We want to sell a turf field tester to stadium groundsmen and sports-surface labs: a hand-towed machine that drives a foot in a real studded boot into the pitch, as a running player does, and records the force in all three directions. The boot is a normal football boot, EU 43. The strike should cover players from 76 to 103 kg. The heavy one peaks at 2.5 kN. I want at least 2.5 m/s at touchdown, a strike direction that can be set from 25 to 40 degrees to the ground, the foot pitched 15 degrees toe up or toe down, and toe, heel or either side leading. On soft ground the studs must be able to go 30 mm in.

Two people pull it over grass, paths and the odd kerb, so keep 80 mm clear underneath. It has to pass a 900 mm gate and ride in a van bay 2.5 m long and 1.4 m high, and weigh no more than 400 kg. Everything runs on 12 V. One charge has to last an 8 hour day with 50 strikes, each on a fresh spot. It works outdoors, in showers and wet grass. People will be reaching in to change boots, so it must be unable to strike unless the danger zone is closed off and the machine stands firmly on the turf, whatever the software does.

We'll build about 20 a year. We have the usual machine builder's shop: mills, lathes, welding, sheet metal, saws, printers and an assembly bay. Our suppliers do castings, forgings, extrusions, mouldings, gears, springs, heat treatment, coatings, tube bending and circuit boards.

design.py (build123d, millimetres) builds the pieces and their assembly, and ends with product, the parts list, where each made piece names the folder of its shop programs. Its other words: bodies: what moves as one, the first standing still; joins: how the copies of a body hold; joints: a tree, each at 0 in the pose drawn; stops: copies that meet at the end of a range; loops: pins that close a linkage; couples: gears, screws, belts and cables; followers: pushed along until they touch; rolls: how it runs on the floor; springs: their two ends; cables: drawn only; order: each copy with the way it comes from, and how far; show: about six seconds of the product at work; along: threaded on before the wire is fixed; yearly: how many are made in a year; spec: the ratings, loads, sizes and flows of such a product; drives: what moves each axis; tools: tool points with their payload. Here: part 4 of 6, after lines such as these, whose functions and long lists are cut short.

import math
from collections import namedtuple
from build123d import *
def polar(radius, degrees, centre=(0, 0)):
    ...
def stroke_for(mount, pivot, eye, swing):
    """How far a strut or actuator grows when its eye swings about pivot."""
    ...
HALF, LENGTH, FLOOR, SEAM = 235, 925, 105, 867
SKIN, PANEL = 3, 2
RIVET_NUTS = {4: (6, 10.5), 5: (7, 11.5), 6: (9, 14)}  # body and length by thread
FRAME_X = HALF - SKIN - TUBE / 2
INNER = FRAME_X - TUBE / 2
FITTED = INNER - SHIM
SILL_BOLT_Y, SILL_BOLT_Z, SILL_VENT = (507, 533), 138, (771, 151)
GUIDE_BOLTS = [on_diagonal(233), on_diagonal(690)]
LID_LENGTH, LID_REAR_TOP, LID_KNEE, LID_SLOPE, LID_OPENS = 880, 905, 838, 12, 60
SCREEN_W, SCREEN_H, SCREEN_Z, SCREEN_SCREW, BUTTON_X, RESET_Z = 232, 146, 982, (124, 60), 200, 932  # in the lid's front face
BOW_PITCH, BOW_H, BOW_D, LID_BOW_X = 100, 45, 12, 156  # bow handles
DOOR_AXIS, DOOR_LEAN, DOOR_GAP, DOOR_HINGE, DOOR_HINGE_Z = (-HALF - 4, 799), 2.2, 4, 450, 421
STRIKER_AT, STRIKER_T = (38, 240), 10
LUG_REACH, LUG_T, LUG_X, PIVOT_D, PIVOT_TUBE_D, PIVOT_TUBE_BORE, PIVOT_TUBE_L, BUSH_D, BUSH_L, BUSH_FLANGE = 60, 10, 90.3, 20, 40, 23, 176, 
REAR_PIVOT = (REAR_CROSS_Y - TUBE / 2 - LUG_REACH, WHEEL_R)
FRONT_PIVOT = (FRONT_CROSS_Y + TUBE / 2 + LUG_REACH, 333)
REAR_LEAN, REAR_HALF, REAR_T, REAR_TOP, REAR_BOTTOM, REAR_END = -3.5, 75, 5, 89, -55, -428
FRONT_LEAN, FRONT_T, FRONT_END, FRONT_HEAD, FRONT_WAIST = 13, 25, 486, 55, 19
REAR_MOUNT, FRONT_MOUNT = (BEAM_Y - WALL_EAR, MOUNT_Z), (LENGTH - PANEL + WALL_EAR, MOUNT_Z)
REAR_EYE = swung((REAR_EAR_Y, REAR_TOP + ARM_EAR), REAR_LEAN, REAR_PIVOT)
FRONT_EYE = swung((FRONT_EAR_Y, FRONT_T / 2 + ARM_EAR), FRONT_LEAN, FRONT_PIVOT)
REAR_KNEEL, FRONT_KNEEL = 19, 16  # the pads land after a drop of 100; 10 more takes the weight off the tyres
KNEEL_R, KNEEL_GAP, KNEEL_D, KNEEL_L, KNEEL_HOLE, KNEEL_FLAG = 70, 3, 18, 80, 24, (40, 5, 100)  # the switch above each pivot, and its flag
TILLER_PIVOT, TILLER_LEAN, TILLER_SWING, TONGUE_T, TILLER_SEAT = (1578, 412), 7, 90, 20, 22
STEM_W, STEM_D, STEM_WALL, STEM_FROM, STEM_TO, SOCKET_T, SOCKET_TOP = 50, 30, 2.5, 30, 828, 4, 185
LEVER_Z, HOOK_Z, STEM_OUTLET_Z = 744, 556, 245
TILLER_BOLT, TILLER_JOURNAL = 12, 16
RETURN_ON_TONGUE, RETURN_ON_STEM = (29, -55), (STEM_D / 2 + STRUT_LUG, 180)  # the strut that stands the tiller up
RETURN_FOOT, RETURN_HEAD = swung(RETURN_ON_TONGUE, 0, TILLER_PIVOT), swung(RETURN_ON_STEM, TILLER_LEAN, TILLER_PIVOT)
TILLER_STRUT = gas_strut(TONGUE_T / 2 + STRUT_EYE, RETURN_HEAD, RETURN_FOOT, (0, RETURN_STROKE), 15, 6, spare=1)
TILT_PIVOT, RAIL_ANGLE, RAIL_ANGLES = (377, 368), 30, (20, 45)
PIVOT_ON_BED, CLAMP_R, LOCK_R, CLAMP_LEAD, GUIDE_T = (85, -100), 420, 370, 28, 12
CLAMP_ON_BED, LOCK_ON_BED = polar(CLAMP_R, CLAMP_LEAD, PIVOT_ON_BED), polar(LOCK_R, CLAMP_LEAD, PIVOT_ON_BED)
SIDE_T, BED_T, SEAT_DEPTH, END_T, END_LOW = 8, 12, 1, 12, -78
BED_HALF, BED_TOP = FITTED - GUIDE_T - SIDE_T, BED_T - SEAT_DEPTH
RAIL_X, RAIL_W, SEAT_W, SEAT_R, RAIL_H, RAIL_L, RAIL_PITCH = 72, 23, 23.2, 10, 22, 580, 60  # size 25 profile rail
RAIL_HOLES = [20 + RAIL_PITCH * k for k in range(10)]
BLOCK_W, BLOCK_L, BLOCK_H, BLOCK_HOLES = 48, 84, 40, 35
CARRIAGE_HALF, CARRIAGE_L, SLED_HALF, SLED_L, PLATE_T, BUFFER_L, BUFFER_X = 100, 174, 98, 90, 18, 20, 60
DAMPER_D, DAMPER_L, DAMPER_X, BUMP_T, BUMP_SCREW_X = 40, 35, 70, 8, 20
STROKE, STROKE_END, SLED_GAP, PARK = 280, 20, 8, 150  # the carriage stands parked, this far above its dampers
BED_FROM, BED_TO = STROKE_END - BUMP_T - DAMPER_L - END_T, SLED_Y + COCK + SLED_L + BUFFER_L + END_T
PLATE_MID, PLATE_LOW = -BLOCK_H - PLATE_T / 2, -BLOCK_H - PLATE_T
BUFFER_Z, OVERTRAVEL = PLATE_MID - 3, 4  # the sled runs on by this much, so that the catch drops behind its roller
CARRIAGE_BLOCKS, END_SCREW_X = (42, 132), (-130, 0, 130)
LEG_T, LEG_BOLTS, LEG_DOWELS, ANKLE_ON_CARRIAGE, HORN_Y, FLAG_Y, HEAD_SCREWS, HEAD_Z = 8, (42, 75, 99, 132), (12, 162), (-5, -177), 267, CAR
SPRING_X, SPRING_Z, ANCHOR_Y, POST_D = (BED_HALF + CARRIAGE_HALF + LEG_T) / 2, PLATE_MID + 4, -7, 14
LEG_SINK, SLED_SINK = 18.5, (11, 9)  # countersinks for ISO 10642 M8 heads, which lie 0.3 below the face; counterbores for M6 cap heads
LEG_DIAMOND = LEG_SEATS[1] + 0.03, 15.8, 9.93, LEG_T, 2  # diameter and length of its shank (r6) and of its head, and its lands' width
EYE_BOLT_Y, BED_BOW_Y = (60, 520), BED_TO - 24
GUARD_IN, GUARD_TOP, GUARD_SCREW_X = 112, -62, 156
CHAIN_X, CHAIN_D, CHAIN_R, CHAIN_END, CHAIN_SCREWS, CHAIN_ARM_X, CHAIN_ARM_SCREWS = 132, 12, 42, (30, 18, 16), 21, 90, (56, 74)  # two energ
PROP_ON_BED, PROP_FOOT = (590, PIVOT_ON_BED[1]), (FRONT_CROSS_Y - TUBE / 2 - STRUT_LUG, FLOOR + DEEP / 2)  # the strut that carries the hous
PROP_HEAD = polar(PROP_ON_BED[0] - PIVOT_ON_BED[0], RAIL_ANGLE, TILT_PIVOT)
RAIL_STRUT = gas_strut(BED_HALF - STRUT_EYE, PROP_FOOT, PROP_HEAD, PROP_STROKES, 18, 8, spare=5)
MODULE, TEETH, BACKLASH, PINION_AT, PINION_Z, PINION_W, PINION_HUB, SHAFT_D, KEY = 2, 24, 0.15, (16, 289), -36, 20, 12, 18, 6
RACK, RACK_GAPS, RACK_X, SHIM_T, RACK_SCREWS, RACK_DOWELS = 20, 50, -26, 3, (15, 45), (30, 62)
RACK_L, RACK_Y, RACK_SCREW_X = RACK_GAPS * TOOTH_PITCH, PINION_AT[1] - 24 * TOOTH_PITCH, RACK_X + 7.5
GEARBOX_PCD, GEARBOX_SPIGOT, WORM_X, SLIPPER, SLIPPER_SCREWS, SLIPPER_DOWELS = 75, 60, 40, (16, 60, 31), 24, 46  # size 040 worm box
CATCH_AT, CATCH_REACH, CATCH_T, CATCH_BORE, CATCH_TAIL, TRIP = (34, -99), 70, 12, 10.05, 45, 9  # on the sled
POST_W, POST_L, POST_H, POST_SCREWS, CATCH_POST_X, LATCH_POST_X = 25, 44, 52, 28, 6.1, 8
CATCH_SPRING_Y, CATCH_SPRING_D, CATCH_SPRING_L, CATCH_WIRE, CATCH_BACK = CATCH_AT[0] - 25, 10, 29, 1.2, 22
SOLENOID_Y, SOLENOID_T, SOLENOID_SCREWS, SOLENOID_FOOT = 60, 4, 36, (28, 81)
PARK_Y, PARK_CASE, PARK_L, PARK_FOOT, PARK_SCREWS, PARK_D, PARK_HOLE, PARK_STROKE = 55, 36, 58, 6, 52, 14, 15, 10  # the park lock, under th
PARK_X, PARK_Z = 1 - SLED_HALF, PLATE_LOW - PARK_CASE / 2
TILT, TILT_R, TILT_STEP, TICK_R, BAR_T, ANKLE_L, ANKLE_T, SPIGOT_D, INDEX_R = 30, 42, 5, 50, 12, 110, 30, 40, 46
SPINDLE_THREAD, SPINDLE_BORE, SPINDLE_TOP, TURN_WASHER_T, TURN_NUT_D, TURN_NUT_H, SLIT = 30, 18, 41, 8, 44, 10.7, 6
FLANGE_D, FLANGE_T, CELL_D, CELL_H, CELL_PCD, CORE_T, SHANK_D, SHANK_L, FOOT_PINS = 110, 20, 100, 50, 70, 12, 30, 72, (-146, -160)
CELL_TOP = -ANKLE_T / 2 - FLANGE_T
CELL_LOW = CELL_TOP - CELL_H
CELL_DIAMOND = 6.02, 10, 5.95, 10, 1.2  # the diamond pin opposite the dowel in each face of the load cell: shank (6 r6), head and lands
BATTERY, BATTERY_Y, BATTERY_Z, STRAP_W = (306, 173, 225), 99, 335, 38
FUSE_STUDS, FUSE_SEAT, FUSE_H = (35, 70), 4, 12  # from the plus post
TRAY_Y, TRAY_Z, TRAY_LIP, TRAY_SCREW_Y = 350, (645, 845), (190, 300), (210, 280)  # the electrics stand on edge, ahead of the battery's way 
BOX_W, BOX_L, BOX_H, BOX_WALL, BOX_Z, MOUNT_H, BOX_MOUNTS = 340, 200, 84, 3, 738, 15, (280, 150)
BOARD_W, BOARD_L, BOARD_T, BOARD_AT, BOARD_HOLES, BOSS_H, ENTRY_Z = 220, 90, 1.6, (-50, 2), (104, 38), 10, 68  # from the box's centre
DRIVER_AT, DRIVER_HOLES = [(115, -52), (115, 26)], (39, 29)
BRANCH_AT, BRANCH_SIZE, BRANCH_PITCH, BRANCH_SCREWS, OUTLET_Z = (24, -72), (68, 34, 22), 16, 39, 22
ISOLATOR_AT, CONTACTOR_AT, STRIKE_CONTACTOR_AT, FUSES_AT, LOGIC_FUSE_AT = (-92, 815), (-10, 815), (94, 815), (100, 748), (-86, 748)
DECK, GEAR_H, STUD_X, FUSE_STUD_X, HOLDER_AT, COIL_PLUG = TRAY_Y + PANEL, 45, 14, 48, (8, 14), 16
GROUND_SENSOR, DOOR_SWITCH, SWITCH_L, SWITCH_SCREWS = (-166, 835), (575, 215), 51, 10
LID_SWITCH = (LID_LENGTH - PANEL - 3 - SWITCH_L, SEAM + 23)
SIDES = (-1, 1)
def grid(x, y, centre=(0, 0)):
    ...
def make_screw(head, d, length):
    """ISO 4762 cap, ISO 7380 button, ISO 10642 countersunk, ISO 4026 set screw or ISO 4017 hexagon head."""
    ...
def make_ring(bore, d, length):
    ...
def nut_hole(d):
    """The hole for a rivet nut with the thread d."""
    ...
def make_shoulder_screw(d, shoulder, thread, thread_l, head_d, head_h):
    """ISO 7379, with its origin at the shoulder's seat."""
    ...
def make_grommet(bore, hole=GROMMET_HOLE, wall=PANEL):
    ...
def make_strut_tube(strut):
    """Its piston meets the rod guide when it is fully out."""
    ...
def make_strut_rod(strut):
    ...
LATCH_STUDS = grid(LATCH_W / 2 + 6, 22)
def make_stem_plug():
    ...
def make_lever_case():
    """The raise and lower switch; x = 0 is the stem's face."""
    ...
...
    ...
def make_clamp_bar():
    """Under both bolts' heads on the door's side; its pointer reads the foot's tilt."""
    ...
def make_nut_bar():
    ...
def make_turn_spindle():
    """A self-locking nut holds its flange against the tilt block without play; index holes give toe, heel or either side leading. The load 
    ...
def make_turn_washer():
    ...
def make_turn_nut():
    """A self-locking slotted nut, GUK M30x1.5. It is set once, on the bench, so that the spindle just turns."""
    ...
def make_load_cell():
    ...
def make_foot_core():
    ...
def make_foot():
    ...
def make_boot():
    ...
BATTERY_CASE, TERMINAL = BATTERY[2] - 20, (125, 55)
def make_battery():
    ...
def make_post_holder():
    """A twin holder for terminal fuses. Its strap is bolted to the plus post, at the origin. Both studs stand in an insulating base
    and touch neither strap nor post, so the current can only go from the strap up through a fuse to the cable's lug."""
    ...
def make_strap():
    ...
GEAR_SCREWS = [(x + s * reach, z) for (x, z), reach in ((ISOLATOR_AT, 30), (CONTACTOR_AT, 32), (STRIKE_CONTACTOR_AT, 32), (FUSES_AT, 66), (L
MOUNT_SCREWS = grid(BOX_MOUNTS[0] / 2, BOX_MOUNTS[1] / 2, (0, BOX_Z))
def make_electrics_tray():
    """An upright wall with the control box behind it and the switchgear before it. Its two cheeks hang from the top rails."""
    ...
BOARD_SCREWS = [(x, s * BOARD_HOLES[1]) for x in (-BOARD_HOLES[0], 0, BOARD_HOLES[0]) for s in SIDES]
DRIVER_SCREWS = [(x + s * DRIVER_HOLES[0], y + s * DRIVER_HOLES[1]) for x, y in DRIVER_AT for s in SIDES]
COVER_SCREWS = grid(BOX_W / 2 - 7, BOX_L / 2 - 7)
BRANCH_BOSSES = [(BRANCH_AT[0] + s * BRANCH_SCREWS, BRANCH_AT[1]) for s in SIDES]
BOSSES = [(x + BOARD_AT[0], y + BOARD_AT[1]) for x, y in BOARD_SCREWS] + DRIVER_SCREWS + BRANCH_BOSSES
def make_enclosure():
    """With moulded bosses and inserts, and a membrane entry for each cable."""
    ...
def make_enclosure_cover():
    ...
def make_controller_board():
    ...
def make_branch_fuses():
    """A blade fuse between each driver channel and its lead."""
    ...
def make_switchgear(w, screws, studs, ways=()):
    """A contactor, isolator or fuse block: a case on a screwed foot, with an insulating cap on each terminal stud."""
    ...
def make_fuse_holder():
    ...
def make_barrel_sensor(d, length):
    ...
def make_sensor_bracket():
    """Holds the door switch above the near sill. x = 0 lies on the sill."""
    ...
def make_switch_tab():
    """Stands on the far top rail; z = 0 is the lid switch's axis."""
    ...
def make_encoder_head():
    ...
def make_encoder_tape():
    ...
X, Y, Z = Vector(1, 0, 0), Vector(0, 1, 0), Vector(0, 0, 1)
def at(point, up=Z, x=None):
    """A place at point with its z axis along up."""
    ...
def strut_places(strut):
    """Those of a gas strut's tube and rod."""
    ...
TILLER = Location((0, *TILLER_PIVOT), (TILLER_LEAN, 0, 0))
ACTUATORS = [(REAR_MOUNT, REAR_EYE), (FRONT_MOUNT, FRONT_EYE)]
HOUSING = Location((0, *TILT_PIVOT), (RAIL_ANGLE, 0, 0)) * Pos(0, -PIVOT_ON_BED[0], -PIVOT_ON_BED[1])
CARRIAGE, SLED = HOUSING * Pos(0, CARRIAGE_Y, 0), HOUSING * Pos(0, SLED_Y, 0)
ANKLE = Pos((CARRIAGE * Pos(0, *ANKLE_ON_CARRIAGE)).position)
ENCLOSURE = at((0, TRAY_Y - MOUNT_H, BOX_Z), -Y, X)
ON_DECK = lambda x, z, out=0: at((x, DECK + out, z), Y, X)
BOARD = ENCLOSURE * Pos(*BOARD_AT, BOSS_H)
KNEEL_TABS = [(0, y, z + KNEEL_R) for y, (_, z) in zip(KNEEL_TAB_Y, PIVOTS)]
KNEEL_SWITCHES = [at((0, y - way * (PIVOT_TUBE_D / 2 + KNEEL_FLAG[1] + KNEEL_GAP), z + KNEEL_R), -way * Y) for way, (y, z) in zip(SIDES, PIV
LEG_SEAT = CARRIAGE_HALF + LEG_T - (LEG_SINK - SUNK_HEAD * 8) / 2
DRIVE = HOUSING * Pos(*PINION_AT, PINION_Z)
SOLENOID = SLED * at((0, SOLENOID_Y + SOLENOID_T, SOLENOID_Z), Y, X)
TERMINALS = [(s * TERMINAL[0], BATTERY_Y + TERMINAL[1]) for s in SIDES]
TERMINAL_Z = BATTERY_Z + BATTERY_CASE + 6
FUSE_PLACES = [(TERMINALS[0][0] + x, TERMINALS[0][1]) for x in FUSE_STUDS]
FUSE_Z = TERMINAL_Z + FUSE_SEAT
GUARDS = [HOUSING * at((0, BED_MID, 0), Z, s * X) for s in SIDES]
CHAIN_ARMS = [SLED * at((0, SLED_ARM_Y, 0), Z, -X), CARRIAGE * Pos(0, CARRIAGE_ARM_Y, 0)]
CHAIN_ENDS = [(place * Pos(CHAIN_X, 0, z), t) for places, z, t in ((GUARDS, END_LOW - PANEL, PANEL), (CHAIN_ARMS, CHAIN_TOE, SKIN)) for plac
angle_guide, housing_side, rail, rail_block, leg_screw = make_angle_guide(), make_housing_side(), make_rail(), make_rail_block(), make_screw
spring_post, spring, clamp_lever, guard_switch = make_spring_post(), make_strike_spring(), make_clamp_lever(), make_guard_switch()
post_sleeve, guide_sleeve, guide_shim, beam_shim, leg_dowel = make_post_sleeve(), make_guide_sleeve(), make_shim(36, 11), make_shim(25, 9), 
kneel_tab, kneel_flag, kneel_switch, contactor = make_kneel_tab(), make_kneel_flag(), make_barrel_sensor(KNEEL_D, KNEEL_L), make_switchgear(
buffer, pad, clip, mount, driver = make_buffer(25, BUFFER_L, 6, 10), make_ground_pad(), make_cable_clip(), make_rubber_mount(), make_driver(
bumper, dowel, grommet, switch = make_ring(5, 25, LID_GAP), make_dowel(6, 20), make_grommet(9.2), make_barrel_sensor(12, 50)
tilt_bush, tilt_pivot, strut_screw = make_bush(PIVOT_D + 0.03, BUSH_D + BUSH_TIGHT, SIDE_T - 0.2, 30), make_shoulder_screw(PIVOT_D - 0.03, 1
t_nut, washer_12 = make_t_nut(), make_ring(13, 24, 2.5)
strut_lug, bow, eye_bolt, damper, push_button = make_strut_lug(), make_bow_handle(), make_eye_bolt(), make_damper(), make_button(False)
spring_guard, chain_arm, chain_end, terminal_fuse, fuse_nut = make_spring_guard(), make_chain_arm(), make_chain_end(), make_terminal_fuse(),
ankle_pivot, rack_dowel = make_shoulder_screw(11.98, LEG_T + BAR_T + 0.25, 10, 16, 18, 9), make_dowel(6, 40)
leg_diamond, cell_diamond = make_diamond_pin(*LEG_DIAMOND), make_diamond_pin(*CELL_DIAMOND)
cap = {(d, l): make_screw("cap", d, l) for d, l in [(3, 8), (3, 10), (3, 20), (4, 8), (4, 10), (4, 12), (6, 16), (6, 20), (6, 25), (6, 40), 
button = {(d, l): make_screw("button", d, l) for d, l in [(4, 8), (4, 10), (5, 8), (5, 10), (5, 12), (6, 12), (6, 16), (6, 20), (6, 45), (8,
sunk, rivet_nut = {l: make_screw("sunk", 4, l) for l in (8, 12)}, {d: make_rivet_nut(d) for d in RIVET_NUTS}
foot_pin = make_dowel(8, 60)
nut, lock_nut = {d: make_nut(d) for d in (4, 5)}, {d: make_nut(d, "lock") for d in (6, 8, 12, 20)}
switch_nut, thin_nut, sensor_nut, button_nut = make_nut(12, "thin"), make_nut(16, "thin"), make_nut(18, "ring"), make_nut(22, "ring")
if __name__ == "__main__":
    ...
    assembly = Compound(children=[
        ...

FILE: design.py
        TILLER * Pos(0, 0, STEM_TO) * make_stem_plug(),  # Stem plug-1
        TILLER * at((0, STEM_D / 2, STEM_OUTLET_Z), Y) * make_grommet(4.2, 8, STEM_WALL),  # Stem grommet-1
        TILLER * Pos(-STEM_W / 2, 0, LEVER_Z) * make_lever_case(),  # Lever case-1
        TILLER * Pos(-STEM_W / 2, 0, LEVER_Z) * make_lever(),  # Lever-1
        TILLER * Pos(-14, -STEM_D / 2, HOOK_Z) * make_snap_hook(),  # Snap hook-1
        TILLER * at((-14, -STEM_D / 2, HOOK_Z), -Y) * rivet_nut[6],  # Hook nut-1
        TILLER * at((-STEM_W / 2, 0, 0), X) * make_ring(TILLER_BOLT + 0.1, TILLER_JOURNAL, STEM_W),  # Tiller sleeve-1
        TILLER * at((-STEM_W / 2 - SOCKET_T, 0, 0), -X) * make_screw("hex", TILLER_BOLT, 80),  # Tiller bolt-1
        TILLER * at((STEM_W / 2 + SOCKET_T, 0, 0), X) * lock_nut[TILLER_BOLT],  # Tiller nut-1
        TILLER * at((TONGUE_T / 2 - LUG_T / 2, *RETURN_ON_STEM), Y, X) * strut_lug,  # Tiller lug-1
        strut_places(TILLER_STRUT)[0] * make_strut_tube(TILLER_STRUT),  # Tiller strut tube-1
        strut_places(TILLER_STRUT)[1] * make_strut_rod(TILLER_STRUT),  # Tiller strut rod-1
        *[at((TONGUE_T / 2, *p), X) * strut_screw for p in (RETURN_FOOT, RETURN_HEAD)],  # Strut screw

        *[Pos(s * (FITTED - GUIDE_T / 2), 0, 0) * angle_guide for s in SIDES],  # Angle guide
        *[at((s * FITTED, *p), s * X, s * Y) * guide_shim for s in SIDES for p in GUIDE_BOLTS],  # Guide shim
        *[at((s * HALF, *p), s * X) * button[10, 55] for s in SIDES for p in GUIDE_BOLTS],  # Guide bolt
        HOUSING * make_bed(),  # Bed-1
        *[HOUSING * Pos(s * (BED_HALF + SIDE_T / 2), 0, 0) * housing_side for s in SIDES],  # Housing side
        HOUSING * Pos(0, BED_FROM + END_T / 2, -SEAT_DEPTH) * make_lower_end(),  # Lower end-1
        HOUSING * Pos(0, BED_TO - END_T / 2, -SEAT_DEPTH) * make_upper_end(),  # Upper end-1
        *[HOUSING * Pos(x, BED_TO - END_T / 2, BED_TOP) * cap[6, 25] for x in END_SCREW_X],  # End screw
        *[HOUSING * at((s * BUFFER_X, BED_TO - END_T, BUFFER_Z), -Y) * buffer for s in SIDES],  # Buffer
        *[HOUSING * at((s * DAMPER_X, BED_FROM + END_T, PLATE_MID), Y) * damper for s in SIDES],  # Damper
        HOUSING * Pos(0, BED_BOW_Y, BED_TOP) * bow,  # Bed handle-1
        *[HOUSING * at((*p, -SEAT_DEPTH), -Z) * button[6, 20] for p in BED_BOW_SCREWS],  # Bed handle screw
        *[HOUSING * Pos(0, y, BED_TOP) * eye_bolt for y in EYE_BOLT_Y],  # Eye bolt
        strut_places(RAIL_STRUT)[0] * make_strut_tube(RAIL_STRUT),  # Rail strut tube-1
        strut_places(RAIL_STRUT)[1] * make_strut_rod(RAIL_STRUT),  # Rail strut rod-1
        *[at((BED_HALF, *p), -X) * strut_screw for p in (PROP_FOOT, PROP_HEAD)],  # Strut screw
        *[HOUSING * at((s * BED_HALF, *PIVOT_ON_BED), -s * X) * tilt_bush for s in SIDES],  # Tilt bush
        *[HOUSING * at((s * (BED_HALF + SIDE_T), *PIVOT_ON_BED), -s * X) * tilt_pivot for s in SIDES],  # Tilt pivot
        *[HOUSING * at((s * (BED_HALF - 2.5), *CLAMP_ON_BED), -s * X, Y) * clamp_lever for s in SIDES],  # Clamp lever
        *[HOUSING * at((s * BED_HALF, *CLAMP_ON_BED), -s * X) * washer_12 for s in SIDES],  # Clamp washer
        *[HOUSING * at((s * FITTED, *CLAMP_ON_BED), s * X, (0, *polar(1, CLAMP_LEAD))) * t_nut for s in SIDES],  # Clamp nut
        HOUSING * at((-BED_HALF, *LOCK_ON_BED), X) * make_index_case(SIDE_T),  # Tilt index-1
        HOUSING * at((-BED_HALF, *LOCK_ON_BED), X) * make_index_pin(SIDE_T),  # Tilt pin-1
        *[HOUSING * Pos(s * RAIL_X, 0, 0) * rail for s in SIDES],  # Rail
        *[HOUSING * at((s * RAIL_X, y, 9 - RAIL_H), -Z) * cap[6, 20] for s in SIDES for y in RAIL_HOLES],  # Rail screw
        HOUSING * Pos(*PINION_AT, BED_TOP) * make_gearmotor(),  # Gearmotor-1
        *[HOUSING * at((*p, -SEAT_DEPTH), -Z) * cap[6, 20] for p in GEARBOX_SCREWS],  # Gearbox screw
        DRIVE * make_output_shaft(),  # Output shaft-1
        DRIVE * make_key(),  # Key-1
        DRIVE * make_pinion(),  # Pinion-1
        DRIVE * at((0, SHAFT_D / 2 + 10, PINION_W + PINION_HUB / 2), Y) * make_screw("set", 6, 10),  # Set screw-1
        HOUSING * Pos(SLIPPER_X, PINION_AT[1], -SEAT_DEPTH) * make_slipper(),  # Slipper-1
        *[HOUSING * at((*p, -SEAT_DEPTH - SLIPPER[2]), -Z) * cap[6, 40] for p in SLIPPER_HOLES],  # Slipper screw
        *[HOUSING * Pos(*p, -SEAT_DEPTH - 10) * dowel for p in SLIPPER_PINS],  # Slipper dowel
        *[HOUSING * Pos(*p, -3.5) * switch for p in SWITCHES],  # Stroke switch
        *[HOUSING * Pos(*p, BED_TOP) * switch_nut for p in SWITCHES],  # Switch nut
        HOUSING * Pos(CARRIAGE_HALF + LEG_T, STROKE_END + FLAG_Y, -SEAT_DEPTH) * make_encoder_tape(),  # Encoder tape-1
        *[HOUSING * at((s * BED_HALF, ANCHOR_Y, SPRING_Z), -s * X, Y) * spring_post for s in SIDES],  # Spring post
        *[CARRIAGE * at((s * (CARRIAGE_HALF + LEG_T), HORN_Y, SPRING_Z), s * X, Y) * spring_post for s in SIDES],  # Spring post
        *[HOUSING * at((s * SPRING_X, ANCHOR_Y + POST_D / 2, SPRING_Z), Y) * spring for s in SIDES],  # Strike spring
        *[place * spring_guard for place in GUARDS],  # Spring guard
        *[HOUSING * at((s * GUARD_SCREW_X, y, END_LOW - PANEL), -Z) * button[6, 12] for s in SIDES for y in GUARD_SCREW_Y],  # Guard screw
        *[place * chain_arm for place in CHAIN_ARMS],  # Chain arm
        *[place * at((x, 0, PLATE_LOW - SKIN), -Z) * cap[6, 16] for place in CHAIN_ARMS for x in CHAIN_ARM_SCREWS],  # Chain arm screw
        *[place * chain_end for place, _ in CHAIN_ENDS],  # Chain end
        *[place * Pos(s * CHAIN_SCREWS / 2, 0, t) * button[4, 10] for place, t in CHAIN_ENDS for s in SIDES],  # Chain screw

        *[SLED * Pos(s * RAIL_X, SLED_L / 2, 0) * rail_block for s in SIDES],  # Sled block
        SLED * Pos(0, 0, -BLOCK_H) * make_sled(),  # Sled-1
        *[SLED * at((*p, PLATE_LOW + SLED_SINK[1]), -Z) * cap[6, 16] for p in block_holes([SLED_L / 2])],  # Sled screw
        SLED * Pos(0, 0, -BLOCK_H) * make_rack_shim(),  # Rack shim-1
        HOUSING * Pos(RACK_X, RACK_Y, SHIM_T - BLOCK_H) * make_rack(),  # Rack-1
        *[SLED * at((*p, PLATE_LOW), -Z) * cap[8, 35] for p in SLED_RACK_HOLES],  # Rack screw
        *[SLED * Pos(*p, PLATE_LOW) * rack_dowel for p in SLED_RACK_PINS],  # Rack dowel
        SLED * Pos(CATCH_POST_X, CATCH_AT[0], PLATE_LOW) * make_catch_post(),  # Catch post-1
        CARRIAGE * Pos(LATCH_POST_X, LATCH_Y, PLATE_LOW) * make_latch_post(),  # Latch post-1
        *[SLED * at((*p, PLATE_LOW - POST_H), -Z) * cap[8, 65] for p in post_holes(CATCH_POST_X, CATCH_AT[0])],  # Post screw
        CARRIAGE * Pos(0, 0, PLATE_LOW - POST_H - PANEL) * make_catch_guard(),  # Catch guard-1
        *[CARRIAGE * at((*p, PLATE_LOW - POST_H - PANEL), -Z) * cap[8, 70] for p in post_holes(LATCH_POST_X, LATCH_Y)],  # Latch post screw
        SLED * Pos(0, *CATCH_AT) * make_catch(),  # Catch-1
        SLED * at((CATCH_POST_X, *CATCH_AT), -X) * make_shoulder_screw(10, 12.25, 8, 13, 16, 7),  # Catch pivot-1
        CARRIAGE * at((LATCH_POST_X, LATCH_Y, ROLLER_Z), -X) * make_latch_roller(),  # Latch roller-1
        SLED * Pos(0, CATCH_SPRING_Y, CATCH_AT[1] + CATCH_BACK) * make_catch_spring(),  # Catch spring-1
        SLED * make_solenoid_bracket(),  # Solenoid bracket-1
        *[SLED * at((*p, PLATE_LOW - SOLENOID_T), -Z) * cap[6, 16] for p in SOLENOID_HOLES],  # Solenoid foot screw
        SOLENOID * make_solenoid(),  # Solenoid-1
        SOLENOID * make_plunger(),  # Plunger-1
        *[SOLENOID * at((s * SOLENOID_SCREWS / 2, 0, -SOLENOID_T), -Z) * cap[4, 10] for s in SIDES],  # Solenoid screw
        SLED * make_park_lock(),  # Park lock-1
        SLED * at((PARK_TIP, PARK_Y, PARK_Z), X) * make_park_pin(),  # Park pin-1
        *[SLED * at((*p, PLATE_LOW - PARK_FOOT), -Z) * cap[8, 20] for p in PARK_HOLES],  # Park screw

        *[CARRIAGE * Pos(s * RAIL_X, y, 0) * rail_block for y in CARRIAGE_BLOCKS for s in SIDES],  # Carriage block
        CARRIAGE * Pos(0, 0, -BLOCK_H) * make_carriage(),  # Carriage-1
        *[CARRIAGE * at((*p, PLATE_LOW), -Z) * cap[6, 25] for p in block_holes(CARRIAGE_BLOCKS)],  # Carriage screw
        CARRIAGE * Pos(0, 0, PLATE_MID) * make_bump_plate(),  # Bump plate-1
        *[CARRIAGE * at((s * BUMP_SCREW_X, -BUMP_T, PLATE_MID), -Y) * cap[8, 20] for s in SIDES],  # Bump screw
        CARRIAGE * Pos(-CARRIAGE_HALF - LEG_T / 2, 0, 0) * make_leg_plate(),  # Leg plate-1

        CARRIAGE * Pos(CARRIAGE_HALF + LEG_T / 2, 0, 0) * make_far_leg_plate(),  # Far leg plate-1
        *[CARRIAGE * at((s * LEG_SEAT, y, PLATE_MID), s * X) * leg_screw for s in SIDES for y in LEG_BOLTS],  # Leg screw
        *[CARRIAGE * at((s * (CARRIAGE_HALF + LEG_T), LEG_DOWELS[0], PLATE_MID), -s * X) * leg_dowel for s in SIDES],  # Leg dowel
        *[CARRIAGE * at((s * CARRIAGE_HALF, LEG_DOWELS[1], PLATE_MID), s * X, -Y) * leg_diamond for s in SIDES],  # Leg diamond pin
        CARRIAGE * Pos(CARRIAGE_HALF + LEG_T, FLAG_Y, HEAD_Z) * make_encoder_head(),  # Encoder head-1
        *[CARRIAGE * at((CARRIAGE_HALF + LEG_T + 12, FLAG_Y + s * HEAD_SCREWS / 2, HEAD_Z), X) * cap[3, 20] for s in SIDES],  # Encoder screw
        ANKLE * make_tilt_block(),  # Tilt block-1
        ANKLE * Pos(-CARRIAGE_HALF - LEG_T - BAR_T / 2, 0, 0) * make_clamp_bar(),  # Clamp bar-1
        ANKLE * Pos(CARRIAGE_HALF + LEG_T + BAR_T / 2, 0, 0) * make_nut_bar(),  # Nut bar-1
        *[ANKLE * at((s * CARRIAGE_HALF, 0, 0), s * X) * ankle_pivot for s in SIDES],  # Ankle pivot
        *[ANKLE * at((-CARRIAGE_HALF - LEG_T - BAR_T, s * TILT_R, 0), -X) * cap[12, 240] for s in SIDES],  # Ankle clamp
        ANKLE * make_turn_spindle(),  # Turn spindle-1
        ANKLE * Pos(0, 0, ANKLE_T / 2) * make_turn_washer(),  # Turn washer-1
        ANKLE * Pos(0, 0, ANKLE_T / 2 + TURN_WASHER_T) * make_turn_nut(),  # Turn nut-1
        ANKLE * Pos(-INDEX_R, 0, ANKLE_T / 2) * make_index_case(ANKLE_T),  # Turn index-1
        ANKLE * Pos(-INDEX_R, 0, ANKLE_T / 2) * make_index_pin(ANKLE_T),  # Turn pin-1
        ANKLE * make_load_cell(),  # Load cell-1
        *[ANKLE * Pos(*CELL_DOWELS[0], z - 10) * dowel for z in (CELL_TOP, CELL_LOW)],  # Dowel
        *[ANKLE * at((*CELL_DOWELS[1], z), way, -X) * cell_diamond for z, way in ((CELL_TOP, Z), (CELL_LOW, -Z))],  # Cell diamond pin
        *[ANKLE * at((*p, z), way) * cap[10, 25] for z, way in ((-ANKLE_T / 2 - 11, Z), (CELL_LOW - CORE_T, -Z)) for p in CELL_SCREWS],  # Cell screw
        ANKLE * make_foot_core(),  # Foot core-1
        ANKLE * make_foot(),  # Foot-1
        *[ANKLE * at((-30, 0, z), X) * foot_pin for z in FOOT_PINS],  # Foot pin
        ANKLE * make_boot(),  # Boot-1

        Pos(0, BATTERY_Y, BATTERY_Z) * make_battery(),  # Battery-1
        Pos(0, BATTERY_Y, BATTERY_Z) * make_strap(),  # Battery strap-1
        Pos(*TERMINALS[0], TERMINAL_Z) * make_post_holder(),  # Post holder-1
        Pos(*FUSE_PLACES[0], FUSE_Z) * terminal_fuse,  # Main fuse-1
        Pos(*FUSE_PLACES[1], FUSE_Z) * terminal_fuse,  # Charge fuse-1
        *[Pos(*p, FUSE_Z + FUSE_H) * fuse_nut for p in FUSE_PLACES],  # Fuse nut
        Pos(*TERMINALS[1], TERMINAL_Z) * make_screw("hex", 8, 12),  # Minus bolt-1
        Pos(*TERMINALS[0], FUSE_Z) * make_screw("hex", 8, 16),  # Plus bolt-1
        make_electrics_tray(),  # Electrics tray-1
        *[Pos(s * FRAME_X, y, SEAM + PANEL) * button[6, 16] for s in SIDES for y in TRAY_SCREW_Y],  # Tray screw
        *[Pos(s * FRAME_X, y, SEAM) * rivet_nut[6] for s in SIDES for y in TRAY_SCREW_Y],  # Tray nut
        *[at((x, TRAY_Y, z), -Y) * mount for x, z in MOUNT_SCREWS],  # Rubber mount
        *[ON_DECK(*p) * button[5, 8] for p in MOUNT_SCREWS],  # Mount screw
        ENCLOSURE * make_enclosure(),  # Enclosure-1
        ENCLOSURE * Pos(0, 0, BOX_H) * make_enclosure_cover(),  # Enclosure cover-1
        *[ENCLOSURE * Pos(*p, BOX_H + 4) * cap[4, 12] for p in COVER_SCREWS],  # Cover screw
        BOARD * make_controller_board(),  # Controller board-1
        *[BOARD * Pos(*p, BOARD_T) * cap[3, 8] for p in BOARD_SCREWS],  # Board screw
        *[ENCLOSURE * Pos(*p, BOSS_H) * driver for p in DRIVER_AT],  # Motor driver
        *[ENCLOSURE * Pos(*p, BOSS_H + 3) * cap[3, 10] for p in DRIVER_SCREWS],  # Driver screw
        ENCLOSURE * Pos(*BRANCH_AT, BOSS_H) * make_branch_fuses(),  # Branch fuses-1
        *[ENCLOSURE * Pos(*p, BOSS_H + 3) * cap[3, 10] for p in BRANCH_BOSSES],  # Branch screw
        ON_DECK(*ISOLATOR_AT) * make_switchgear(48, 30, STUD_X, [(0, 0, 28)]),  # Isolator-1
        ON_DECK(*CONTACTOR_AT) * contactor,  # Contactor-1
        ON_DECK(*STRIKE_CONTACTOR_AT) * contactor,  # Strike contactor-1
        ON_DECK(*FUSES_AT) * make_switchgear(120, 66, FUSE_STUD_X, [(s * HOLDER_AT[0], -HOLDER_AT[1], 44) for s in SIDES]),  # Fuse block-1
        ON_DECK(*LOGIC_FUSE_AT) * make_fuse_holder(),  # Logic fuse-1
        *[ON_DECK(*p, 4) * cap[4, 12] for p in GEAR_SCREWS],  # Switchgear screw
        *[ON_DECK(*p) * rivet_nut[4] for p in GEAR_SCREWS],  # Switchgear nut
        Pos(-INNER, 0, 0) * make_sensor_bracket(),  # Sensor bracket-1
        *[at((-HALF, y, SILL_BOLT_Z), -X) * button[8, 55] for y in SILL_BOLT_Y],  # Sill bolt
        *[at((PANEL - INNER, y, SILL_BOLT_Z), X) * lock_nut[8] for y in SILL_BOLT_Y],  # Sill nut
        Pos(*GROUND_SENSOR, FLOOR + 3) * make_barrel_sensor(18, 50),  # Ground sensor-1
        *[Pos(*GROUND_SENSOR, FLOOR + z) * sensor_nut for z in (6, 10 + SKIN)],  # Sensor nut
        *[place * kneel_switch for place in KNEEL_SWITCHES],  # Kneel switch
        *[Pos(p) * at(s * Y * SKIN / 2, s * Y, X) * sensor_nut for p in KNEEL_TABS for s in SIDES],  # Sensor nut
        Pos(-INNER, *DOOR_SWITCH) * guard_switch,  # Door switch-1
        *[at((PANEL - INNER, DOOR_SWITCH[0] + s * SWITCH_SCREWS, DOOR_SWITCH[1]), X) * cap[4, 10] for s in SIDES],  # Door switch screw
        Pos(FRAME_X, *LID_SWITCH) * make_switch_tab(),  # Switch tab-1
        at((FRAME_X, *LID_SWITCH), Z, -Y) * guard_switch,  # Lid switch-1
        *[at((FRAME_X + s * SWITCH_SCREWS, LID_SWITCH[0] - SKIN, LID_SWITCH[1]), -Y) * cap[4, 10] for s in SIDES],  # Lid switch screw
    ])


# The product

def n(name, *numbers):
    """Names of copies: n("Tyre", 4) gives all four, n("Tyre", 3, 4) the third to the fourth."""
    first, last_one = numbers if len(numbers) == 2 else (1, numbers[0] if numbers else 1)
    return [f"{name}-{k}" for k in range(first, last_one + 1)]


def one(*names):
    return [name if name[-1].isdigit() else f"{name}-1" for name in names]


def world(place, point):
    return tuple((place * Pos(point)).position)


def joined(how, first, *others):
    return [[*one(first, other), how] for other in others]


def put(copies, way=Z, travel=60):
    return {"put": one(copies) if isinstance(copies, str) else copies, "from": tuple(way), "travel": travel}


def via(copies, *moves):
    """A way in of several straight moves, given from the piece's place outward."""
    return {"put": copies, "path": [tuple(move) for move in moves]}


def both_sides(name, per_side=1, way=1, travel=60, skip=0):
    """The near side's copies, then the far side's, each along x: from outside, or with way -1 from inside."""
    return [put(n(name, skip + k * per_side + 1, skip + (k + 1) * per_side), s * way * X, travel) for k, s in enumerate(SIDES)]


def group(name, steps, way, travel):
    return [{"group": name, "steps": steps}, put([f"@{name}"], way, travel)]


def made(material, finish, *names):
    return {name: {"folder": name.lower().replace(" ", "_"), "material": material, "finish": finish} for name in names}


def bought(name, finish=None, material=None, grams=None, threads=None, **more):
    words = {"bought": name, "finish": finish, "material": material, "grams": grams, "threads": threads, **more}
    return {key: value for key, value in words.items() if value}


def thread(d, pitch, start, end, male=False):
    return {"male": male, "d": d, "pitch": pitch, "from": tuple(start), "to": tuple(end)}


def rivet_nuts(d, *pieces):
    length = RIVET_NUTS[d][1]
    return {piece: bought(f"flush rivet nut M{d}, {nut_hole(d)}x{length:g}", ZINC, "steel", None, [thread(d, {4: 0.7, 5: 0.8, 6: 1}[d], (0, 0, -0.8 * d), (0, 0, -length))]) for piece in pieces}


def standard(name, *pieces, finish=None):
    return {piece: bought(name, finish) for piece in pieces}


ORANGE, WHITE, BLACK, ZINC, BRIGHT, DARK = "#f2600c paint", "white paint", "black paint", "zinc steel", "stainless steel", "blackened steel"
STEEL, S355, ALLOY, ALUMINIUM = "mild steel S235", "structural steel S355", "alloy steel 42CrMo4", "aluminium 6061-T6"
UP_RAIL, OFF_BED = Vector(0, *polar(1, RAIL_ANGLE)), Vector(0, *polar(1, RAIL_ANGLE + 90))
UP_STEM, UP_SLOPE = Vector(0, *polar(1, TILLER_LEAN + 90)), Vector(0, *polar(1, LID_SLOPE + 90))
DOOR_IN, DOOR_ALONG = Vector(*polar(1, -DOOR_LEAN)), Vector(*polar(1, 90 - DOOR_LEAN))
REAR_UP, FRONT_UP = Vector(0, *polar(1, REAR_LEAN + 90)), Vector(0, *polar(1, FRONT_LEAN + 90))
REAR_WAY, FRONT_WAY = [Vector(0, b[0] - a[0], b[1] - a[1]).normalized() for a, b in ACTUATORS]
REAR_STROKE, FRONT_STROKE = stroke_for(REAR_MOUNT, REAR_PIVOT, REAR_EYE, -REAR_KNEEL), stroke_for(FRONT_MOUNT, FRONT_PIVOT, FRONT_EYE, FRONT_KNEEL)
CATCH_SWING = math.degrees(math.atan(TRIP / CATCH_TAIL))

WHEEL = "turf wheel 20x10-10, tubeless, on a steel rim with a hub for 6205 bearings"
ACTUATOR = "linear actuator 12 V 20 A, 6 kN, 200 stroke, 20:1 spur gears, self-locking screw, end switches, potentiometer, hand override, IP65"
GEARMOTOR = "DC gear motor 12 V 250 W with encoder, spring-applied 2 N m brake with latching hand release, 50:1 self-locking worm with a hexagon on its free end, keyed 18 mm shaft"
TRIPPER = "tubular push solenoid 50x80, 12 V 16 A, 130 N, 9 stroke, 5% duty, with thermal cut-out"
# A gas strut is named by its force when it is fully out; pushed in, it gives 30% more.
STRUT, RAIL_PROP, TILLER_RETURN = "gas strut 8/18, 250 N, damped", "gas strut 8/18, 170 N", "gas strut 6/15, 350 N, damped"
LATCH_UNIT, LEVER_UNIT = "paddle latch, sprung bolt", "lever switch 12 V 1 A, sprung to centre, M16x1"
SHORT_INDEX, LONG_INDEX = [f"sprung index plunger with rest position, pin 8, M16x1.5x{length}" for length in (SIDE_T, ANKLE_T)]
SHOT_BOLT = "solenoid shot bolt 12 V 0.7 A, locked by its spring, hardened bolt 14, 10 stroke, 5 kN across, with a switch for each end, IP65"
THRUST = "thrust ball bearing 51107, 35x52x12"

PIECES = {
    **made(STEEL, ORANGE, "Rear post", "Front post", "Near sill", "Far sill", "Top rail", "Diagonal", "Cross tube", "Near side sheet", "Far side sheet", "Panel ring", "Pivot lug", "Wall ear", "Strut lug", "Battery tray",
           "Post sleeve", "Guide sleeve", "Switch tab", "Sensor tab", "Kneel tab", "Hinge beam", "Rear panel", "Front pan", "Lid top", "Near lid side", "Far lid side", "Lid eye", "Rear arm", "Arm cap"),
    **made(STEEL, WHITE, "Upper panel", "Lower panel", "Door"),
    **made(STEEL, BLACK, "Striker plate", "Arm ear", "Steering box", "Box cap", "Box floor", "Tiller socket", "Stem", "Stem foot", "Loop"),
    "Tiller lug": {"folder": "strut_lug", "material": STEEL, "finish": BLACK},
    **made(S355, ORANGE, "Actuator beam"),
    **made(S355, BLACK, "Front arm", "Barrel", "Stop peg", "Tongue"),
    **made(S355, "steel", "Axle", "Kingpin"),
    "Rear pivot tube": {"folder": "pivot_tube", "material": S355, "finish": ORANGE},
    "Front pivot tube": {"folder": "pivot_tube", "material": S355, "finish": BLACK},
    "Rear flag": {"folder": "kneel_flag", "material": STEEL, "finish": ORANGE},
    "Front flag": {"folder": "kneel_flag", "material": STEEL, "finish": BLACK},
    **made(STEEL, "dark grey paint", "Bed", "Housing side", "Lower end", "Upper end"),
    **made(STEEL, ZINC, "Strut bracket", "Angle guide", "Rack shim", "Solenoid bracket", "Electrics tray", "Sensor bracket", "Hub spacer", "Axle collar", "Spring guard", "Chain arm", "Catch guard"),
    **made(S355, ZINC, "Turn washer", "Bump plate", "Clamp bar", "Nut bar"),
    **made(ALLOY, ZINC, "Pivot pin", "Spring post"),
    **made("steel C45", DARK, "Pinion", "Rack", "Catch post", "Latch post", "Turn spindle"),
    **made("tool steel O1", DARK, "Catch"),
    **made(ALUMINIUM, "aluminium", "Carriage", "Sled", "Tilt block"),
    **made("aluminium 7075-T6", "aluminium", "Foot core", "Leg plate", "Far leg plate"),
    **made("phosphor bronze", "bronze", "Slipper", "Tiller bush"),
    **made("spring steel", ZINC, "Strike spring", "Catch spring"),
    **made("PA12", "white plastic", "Foot"),
    **made("FR4", "green plastic", "Controller board"),

    "Tyre": bought(WHEEL, "#26282a rubber", "rubber", 7600),
    "Rim": bought(WHEEL, BLACK, "steel", 5400),
    "Inner ring": bought("BEARING 6205"), "Outer ring": bought("BEARING 6205"),
    "Actuator case": bought(ACTUATOR, "#202124 paint", "aluminium", 5800),
    "Actuator rod": bought(ACTUATOR, "chrome", "stainless steel", 900),
    "Gearmotor": bought(GEARMOTOR, "grey paint", "aluminium", 7000, [thread(6, 1, (*p, 0), (*p, 12)) for p in (polar(GEARBOX_PCD / 2, a) for a in range(45, 360, 90))]),
    "Output shaft": bought(GEARMOTOR, "steel", "steel", 230),
    "Key": bought("parallel key DIN 6885 6x6x25", "steel", "steel"),
    "Solenoid": bought(TRIPPER, ZINC, "steel", 950, [thread(4, 0.7, (s * SOLENOID_SCREWS / 2, 0, 0), (s * SOLENOID_SCREWS / 2, 0, 9)) for s in SIDES]),
    "Plunger": bought(TRIPPER, "steel", "steel", 60),
    "Rail": bought("profile rail size 25, 580 long, hardened and ground", "steel", "steel", 1860),
    **{name: bought("linear ball runner block size 25 with wipers", "steel", "steel", 510, [thread(6, 1, (*p, -BLOCK_H), (*p, 8 - BLOCK_H)) for p in grid(BLOCK_HOLES / 2, BLOCK_HOLES / 2)]) for name in ("Sled block", "Carriage block")},
    "Load cell": bought("three-axis load cell 10 kN / 5 kN, three 350 ohm bridges, IP67, axial torsion-proof lead with M12 plug", BRIGHT, "stainless steel", 2000, [thread(10, 1.5, (*p, z), (*p, z + way * 18)) for z, way in ((CELL_TOP, -1), (CELL_LOW, 1)) for p in CELL_SCREWS]),
    **{name: bought("diamond locating pin, hardened and ground, shank {:g} x {:g}, head {:g} x {:g}, lands {:g}".format(*sizes), "steel", "steel")
       for name, sizes in (("Leg diamond pin", LEG_DIAMOND), ("Cell diamond pin", CELL_DIAMOND))},
    "Boot": bought("football boot EU 43, laced, with studs", "#1f4fd0 plastic", "leather", 260),
    "Strut tube": bought(STRUT, BLACK, "steel", 300), "Strut rod": bought(STRUT, "chrome", "steel", 160),
    "Rail strut tube": bought(RAIL_PROP, BLACK, "steel", 290), "Rail strut rod": bought(RAIL_PROP, "chrome", "steel", 160),
    "Tiller strut tube": bought(TILLER_RETURN, BLACK, "steel", 80), "Tiller strut rod": bought(TILLER_RETURN, BLACK, "steel", 35),
    **{name: bought("bow handle 100, M6", BLACK, "aluminium", 55, [thread(6, 1, (s * BOW_PITCH / 2, 0, 0), (s * BOW_PITCH / 2, 0, 14)) for s in SIDES]) for name in ("Lid handle", "Bed handle")},
    "Eye bolt": bought("lifting eye bolt DIN 580 M10", ZINC, "steel", None, [thread(10, 1.5, (0, 0, 0), (0, 0, -17), True)]),
    "Chain end": bought("end bracket for an energy chain 12, bend radius 42", "black plastic", "PA6", None, [thread(4, 0.7, (s * CHAIN_SCREWS / 2, 0, 0), (s * CHAIN_SCREWS / 2, 0, -10)) for s in SIDES]),
    "Lid hinge": bought("piano hinge 316 x 50 x 3, weldable steel", ORANGE, "steel"), "Lid leaf": bought("piano hinge 316 x 50 x 3, weldable steel", ORANGE, "steel"),
    "Door hinge": bought("piano hinge 450 x 50 x 3, weldable steel", WHITE, "steel"), "Door leaf": bought("piano hinge 450 x 50 x 3, weldable steel", WHITE, "steel"),
    "Latch case": bought(LATCH_UNIT, BLACK, "steel", 420, [thread(4, 0.7, (0, *p), (8, *p), True) for p in LATCH_STUDS]),
    "Latch bolt": bought(LATCH_UNIT, ZINC, "steel", 60),
    "Striker": bought("striker bolt M8 with collar and nuts", ZINC, "steel", None, [thread(8, 1.25, (0, 0, 0), (0, 0, 1 - STRIKER_T), True)]),
    "Lever case": bought(LEVER_UNIT, ZINC, "steel", 30, [thread(16, 1, (0, 0, 0), (22, 0, 0), True)]), "Lever": bought(LEVER_UNIT, "black plastic", "PA6", 12),
    "Snap hook": bought("snap hook on an M6 stud", "chrome", "stainless steel", 60, [thread(6, 1, (0, 0, 0), (0, 12, 0), True)]),
    "Grip": bought("rubber grip tape, wound 3 thick", "#303236 rubber", "rubber"),
    "Tiller sleeve": bought("hardened and ground sleeve 12x16x50", "steel", "steel"),
    "Stem plug": bought("ribbed tube plug 50x30", "black plastic", "HDPE"),
    "Cleat": bought("galvanised lashing cleat 96", ZINC, "steel"),
    "Thrust race": bought(THRUST, "steel", "steel"), "Thrust seat": bought(THRUST, "steel", "steel"),
    "Pivot bush": bought("flanged bronze bush 20x24x27", "bronze", "bronze"),
    "Tilt bush": bought("flanged bronze bush 20x24x10", "bronze", "bronze"),
    "Kingpin bush": bought("bronze bush 35x39x20", "bronze", "bronze"),
    "Kingpin washer": bought("heavy washer 21x50x4", ZINC, "steel"),
    "Circlip": bought("circlip DIN 471 20x1.2", DARK, "spring steel"),
    "Clevis pin": bought("clevis pin ISO 2341 12x55", ZINC, "steel"), "Linch pin": bought("linch pin 4 with spring ring, yellow zinc", "brass", "steel"),
    "Guide shim": bought("slotted shim 36x36x2, or thinner ones as needed", ZINC, "steel"), "Beam shim": bought("slotted shim 25x25x2, or thinner ones as needed", ZINC, "steel"),
    "Tilt index": bought(SHORT_INDEX, DARK, "steel", 25, [thread(16, 1.5, (0, 0, 0), (0, 0, 0.5 - SIDE_T), True)]), "Tilt pin": bought(SHORT_INDEX, "black plastic", "steel", 25),
    "Turn index": bought(LONG_INDEX, DARK, "steel", 50, [thread(16, 1.5, (0, 0, 0), (0, 0, 0.5 - ANKLE_T), True)]), "Turn pin": bought(LONG_INDEX, "black plastic", "steel", 35),
    "Park lock": bought(SHOT_BOLT, ZINC, "steel", 520), "Park pin": bought(SHOT_BOLT, "steel", "steel", 60),
    "Turn nut": bought("self-locking slotted nut GUK M30x1.5", ZINC, "steel", None, [thread(SPINDLE_THREAD, 1.5, (0, 0, 0), (0, 0, TURN_NUT_H))]),
    "Clamp nut": bought("T-slot nut DIN 508 M12x14", DARK, "steel", None, [thread(12, 1.75, (0, 0, -8), (0, 0, 8))]),
    "Tilt pivot": bought("shoulder screw 20x10 M16, short thread", DARK, "steel", None, [thread(16, 2, (0, 0, 0), (0, 0, 0.5 - GUIDE_T), True)]),
    "Ankle pivot": bought("shoulder screw 12x20 M10", DARK, "steel", None, [thread(10, 1.5, (0, 0, 0), (0, 0, -16), True)]),
    "Strut screw": bought("shoulder screw 8x12 M6", DARK, "steel", None, [thread(6, 1, (0, 0, 0), (0, 0, -9.5), True)]),
    "Catch pivot": bought("hardened shoulder screw 10x12 M8", DARK, "steel", None, [thread(8, 1.25, (0, 0, 0), (0, 0, -13), True)]),
    "Latch roller": bought("sealed needle cam follower CF8, 19x11, M8 stud with hexagon socket", "steel", "steel", 29, [thread(8, 1.25, (0, 0, -ROLLER_SHANK), (0, 0, -20), True)]),
    "Clamp lever": bought("adjustable clamping lever M12x32", "black plastic", "zinc", 260, [thread(12, 1.75, (0, 0, 0), (0, 0, -32), True)]),
    "Buffer": bought("urethane buffer 25x20, 90 Shore A, with M6 stud", "yellow rubber", "rubber", 22, [thread(6, 1, (0, 0, 0), (0, 0, -10), True)]),
    "Damper": bought("profile damper 40x35, polyester elastomer, 82 J in 16 mm, with M8 screw", "black plastic", "TPE", 45, [thread(8, 1.25, (0, 0, 0), (0, 0, -11), True)]),
    "Ground pad": bought("self-adhesive rubber strip 30x5", "black rubber", "rubber"),
    "Lid bumper": bought("self-adhesive rubber bumper 25x4", "#d8380c rubber", "rubber"),
    "Grommet": bought("rubber grommet for a 14 hole and a 9 lead", "black rubber", "rubber"), "Tiller grommet": bought("rubber grommet for a 14 hole and a 4 lead", "black rubber", "rubber"),
    "Stem grommet": bought("rubber grommet for an 8 hole", "black rubber", "rubber"),
    "Side clip": bought("cable clip 14", "black plastic", "PA6"), "Lid clip": bought("cable clip 14", "black plastic", "PA6"),
    "Rubber mount": bought("rubber mount 20x15 M5", "black rubber", "rubber", 14, [thread(5, 0.8, (0, 0, MOUNT_H), (0, 0, MOUNT_H + 7), True), thread(5, 0.8, (0, 0, 0), (0, 0, 7))]),
    "Battery": bought("AGM deep-cycle marine battery 12 V 95 Ah, group 27", "dark grey plastic", "PP", 28500, [thread(8, 1.25, (s * TERMINAL[0], TERMINAL[1], BATTERY_CASE + 6), (s * TERMINAL[0], TERMINAL[1], BATTERY_CASE - 10)) for s in SIDES]),
    "Battery strap": bought("webbing strap 38 with buckle", "black fabric", "fabric", 90),
    "Post holder": bought("twin holder for battery terminal fuses, 300 A, with insulated M8 studs", "red plastic", "PA6", 110, [thread(8, 1.25, (x, 0, FUSE_SEAT + FUSE_H - 2), (x, 0, FUSE_SEAT + FUSE_H + 14), True) for x in FUSE_STUDS]),
    "Main fuse": bought("battery terminal fuse 100 A", "yellow plastic", "PA6", 30), "Charge fuse": bought("battery terminal fuse 30 A", "green plastic", "PA6", 30),
    "Fuse nut": bought("M8 nut in an insulating cap", "red plastic", "PA6", 10, [thread(8, 1.25, (0, 0, 0), (0, 0, 16))]),
    "Charge socket": bought("keyed two-pole charging socket 12 V 30 A with cap, IP67, M22x1", "black plastic", "PA6", 40, [thread(22, 1, (0, 0, 0), (0, 0, -14), True)]),
    "Branch fuses": bought("four-way blade fuse block with slow fuses of 25, 15, 40 and 25 A", "black plastic", "PA6", 70),
    "Logic fuse": bought("blade fuse holder with 5 A fuse", "black plastic", "PA6", 15),
    "Isolator": bought("battery isolator switch 12 V 150 A with stud caps", "red plastic", "PA6", 180),
    "Contactor": bought("contactor 12 V 100 A, coil 0.5 A, with auxiliary and mirror contacts and stud caps", "black plastic", "PA6", 320),
    "Strike contactor": bought("contactor 12 V 60 A, coil 0.2 A, with auxiliary and mirror contacts and stud caps", "black plastic", "PA6", 260),
    "Fuse block": bought("fuse block 100 A with negative bus, two 50 A fuses and stud caps", "black plastic", "PA6", 260),
    "Motor driver": bought("dual H-bridge motor driver 12 V 2 x 32 A, serial", "#a01818 paint", "aluminium", 130),
    "Enclosure": bought("polycarbonate enclosure 340x200x84 IP65 with inserts and membrane entries", "light grey plastic", "PC", None,
                        [*[thread(3, 0.5, (*p, BOSS_H), (*p, BOSS_H - 8)) for p in BOSSES],
                         *[thread(5, 0.8, (*p, 0), (*p, 8)) for p in grid(BOX_MOUNTS[0] / 2, BOX_MOUNTS[1] / 2)], *[thread(4, 0.7, (*p, BOX_H), (*p, BOX_H - 12)) for p in COVER_SCREWS]]),
    "Enclosure cover": bought("clear polycarbonate cover 340x200 with gasket", "clear", "PC"),
    "Screen": bought("sealed 10 inch panel computer 12 V 15 W with RS-232 port, satellite receiver and modem", "black plastic", "aluminium", 1500, [thread(4, 0.7, (*p, 0), (*p, 7.5)) for p in grid(*SCREEN_SCREW)]),
    "Antenna": bought("satellite and mobile antenna 128, M16x1.5 stud", "#1c1e24 plastic", "ASA", 380, [thread(16, 1.5, (0, 0, 0), (0, 0, -14), True)]),
    "Stop button": bought("emergency stop button 22 mm, 12 V 6 A, opens", "red plastic", "PA6", 50, [thread(22, 1, (0, 0, 0), (0, 0, -14), True)]),
    **{name: bought("push button 22 mm, 12 V 1 A, closes", f"{colour} plastic", "PA6", 35, [thread(22, 1, (0, 0, 0), (0, 0, -14), True)]) for name, colour in (("Fire button", "green"), ("Reset button", "blue"))},
    **{name: bought("ring nut M22x1", "black plastic", "PA6", None, [thread(22, 1, (0, 0, 0), (0, 0, 4))]) for name in ("Button nut", "Socket nut")},
    "Stroke switch": bought("inductive sensor M12x1, 12 V NPN, 4 mm on steel and aluminium alike", "chrome", "brass", 25, [thread(12, 1, (0, 0, 0), (0, 0, 42), True)]),
    "Ground sensor": bought("capacitive sensor M18x1, 12 V NPN, 12 mm", "chrome", "brass", 45, [thread(18, 1, (0, 0, 0), (0, 0, 42), True)]),
    "Kneel switch": bought("inductive safety switch M18x1x80, 12 V, 5 mm, relay contact 1 A", "chrome", "brass", 70, [thread(KNEEL_D, 1, (0, 0, 0), (0, 0, KNEEL_L - 8), True)]),
    "Sensor nut": bought("sensor nut M18x1", "chrome", "brass", None, [thread(18, 1, (0, 0, 0), (0, 0, 4))]),
    **{name: bought("inductive safety switch 12 V, 8 mm, relay contact 1 A", "yellow plastic", "PA6", 45, [thread(4, 0.7, (0, s * SWITCH_SCREWS, 0), (-9, s * SWITCH_SCREWS, 0)) for s in SIDES]) for name in ("Door switch", "Lid switch")},
    "Encoder head": bought("magnetic linear encoder head 5 V, 0.1 mm", "black plastic", "zinc", 30),
    "Encoder tape": bought("self-adhesive magnetic scale 10 wide", "black rubber", "rubber"),

    **rivet_nuts(4, "Door hinge nut", "Switchgear nut"), **rivet_nuts(5, "Rear nut", "Front nut", "Upper nut", "Lower nut"), **rivet_nuts(6, "Tray nut", "Hook nut"),
    **standard("ISO7380 M8x65", "Beam bolt", finish=DARK), **standard("ISO7380 M8x55", "Sill bolt", finish=DARK), **standard("ISO7380 M10x55", "Guide bolt", finish=ZINC),
    **standard("ISO7380 M5x12", "Rear screw", "Front screw", finish=DARK), **standard("ISO7380 M5x12", "Upper screw", "Lower screw", finish=ZINC), **standard("ISO7380 M5x8", "Mount screw"),
    **standard("ISO7380 M5x10", "Side clip screw", finish=ZINC), **standard("ISO7380 M5x10", "Lid clip screw"), **standard("ISO7380 M4x8", "Vent screw", finish=ZINC), **standard("ISO7380 M4x10", "Bracket screw", "Chain screw"),
    **standard("ISO7380 M6x12", "Lid handle screw", "Guard screw"), **standard("ISO7380 M6x16", "Tray screw"), **standard("ISO7380 M6x20", "Bed handle screw"), **standard("ISO7380 M6x45", "Cleat screw"),
    **standard("ISO10642 M4x8", "Lid hinge screw"), **standard("ISO10642 M4x12", "Door hinge screw"), **standard("ISO10642 M8x25", "Leg screw"), **standard("ISO4026 M6x10", "Set screw"),
    **standard("ISO2338 6x20", "Dowel", "Slipper dowel"), **standard("ISO2338 6x40", "Rack dowel"), **standard("ISO2338 10x20", "Leg dowel"),
    **standard("ISO4017 M12x80", "Tiller bolt"),
    **standard("ISO4762 M3x8", "Board screw"), **standard("ISO4762 M3x10", "Driver screw", "Branch screw"), **standard("ISO4762 M3x20", "Encoder screw"),
    **standard("ISO4762 M4x8", "Screen screw"), **standard("ISO4762 M4x10", "Solenoid screw", "Door switch screw", "Lid switch screw"), **standard("ISO4762 M4x12", "Cover screw", "Switchgear screw"),
    **standard("ISO4762 M6x16", "Solenoid foot screw", "Chain arm screw", "Sled screw"), **standard("ISO4762 M6x20", "Rail screw", "Gearbox screw"), **standard("ISO4762 M6x25", "End screw", "Carriage screw"), **standard("ISO4762 M6x40", "Slipper screw"),
    **standard("ISO4762 M8x20", "Bump screw", "Park screw"), **standard("ISO2338 8x60", "Foot pin"), **standard("ISO4762 M8x35", "Rack screw"), **standard("ISO4762 M8x65", "Post screw"), **standard("ISO4762 M8x70", "Latch post screw"),
    **standard("ISO4762 M10x25", "Cell screw"), **standard("ISO4762 M12x240", "Ankle clamp"),
    **standard("ISO4032 M4", "Latch nut"), **standard("ISO4032 M5", "Side clip nut", "Lid clip nut"), **standard("ISO4017 M8x12", "Minus bolt"), **standard("ISO4017 M8x16", "Plus bolt"),

    **standard("ISO4035 M12x1", "Switch nut"), **standard("ISO4035 M16x1.5", "Antenna nut"),
    **standard("ISO7040 M6", "Cleat nut"), **standard("ISO7040 M8", "Beam nut", "Sill nut"), **standard("ISO7040 M12", "Tiller nut"), **standard("ISO7040 M20", "Wheel nut", "Kingpin nut", finish=ZINC),
    **standard("ISO7089 M12", "Clamp washer"),
}
PIECES["Spring post"]["threads"] = [thread(8, 1.25, (0, 0, -2), (0, 0, 0.2 - LEG_T), True)]
PIECES["Turn spindle"]["threads"] = [thread(SPINDLE_THREAD, 1.5, (0, 0, SPINDLE_TOP), (0, 0, ANKLE_T / 2 + 3), True)]
PIECES["Housing side"]["threads"] = [thread(8, 1.25, (-SIDE_T / 2, ANCHOR_Y, SPRING_Z), (SIDE_T / 2, ANCHOR_Y, SPRING_Z))]
PIECES["Leg plate"]["threads"] = PIECES["Far leg plate"]["threads"] = [thread(8, 1.25, (-LEG_T / 2, HORN_Y, SPRING_Z), (LEG_T / 2, HORN_Y, SPRING_Z))]

WHEEL_NAMES = ["rear left wheel", "rear right wheel", "front left wheel", "front right wheel"]


def on_spindles(k):
    """What the two spindles of the rear (0) or front (1) axle hold still."""
    return n("Inner ring", 4 * k + 1, 4 * k + 4) + [c for name in ("Hub spacer", "Axle collar", "Wheel nut") for c in n(name, 2 * k + 1, 2 * k + 2)]


BODIES = {
    "frame": [],
    "lid": one("Lid top", "Near lid side", "Far lid side", "Lid eye", "Lid leaf", "Strut bracket", "Strut screw-2", "Antenna", "Antenna nut", "Screen", "Stop button", "Fire button", "Reset button")
    + n("Bracket screw", 3) + n("Lid clip", 2) + n("Lid clip screw", 2) + n("Lid clip nut", 2) + n("Screen screw", 4) + n("Button nut", 3) + n("Lid handle", 2) + n("Lid handle screw", 4),
    **{name.lower(): one(name) for name in ("Strut tube", "Strut rod", "Rail strut tube", "Rail strut rod", "Tiller strut tube", "Tiller strut rod")},
    "door": one("Door", "Door leaf", "Latch case") + n("Latch nut", 4), "latch bolt": one("Latch bolt"),
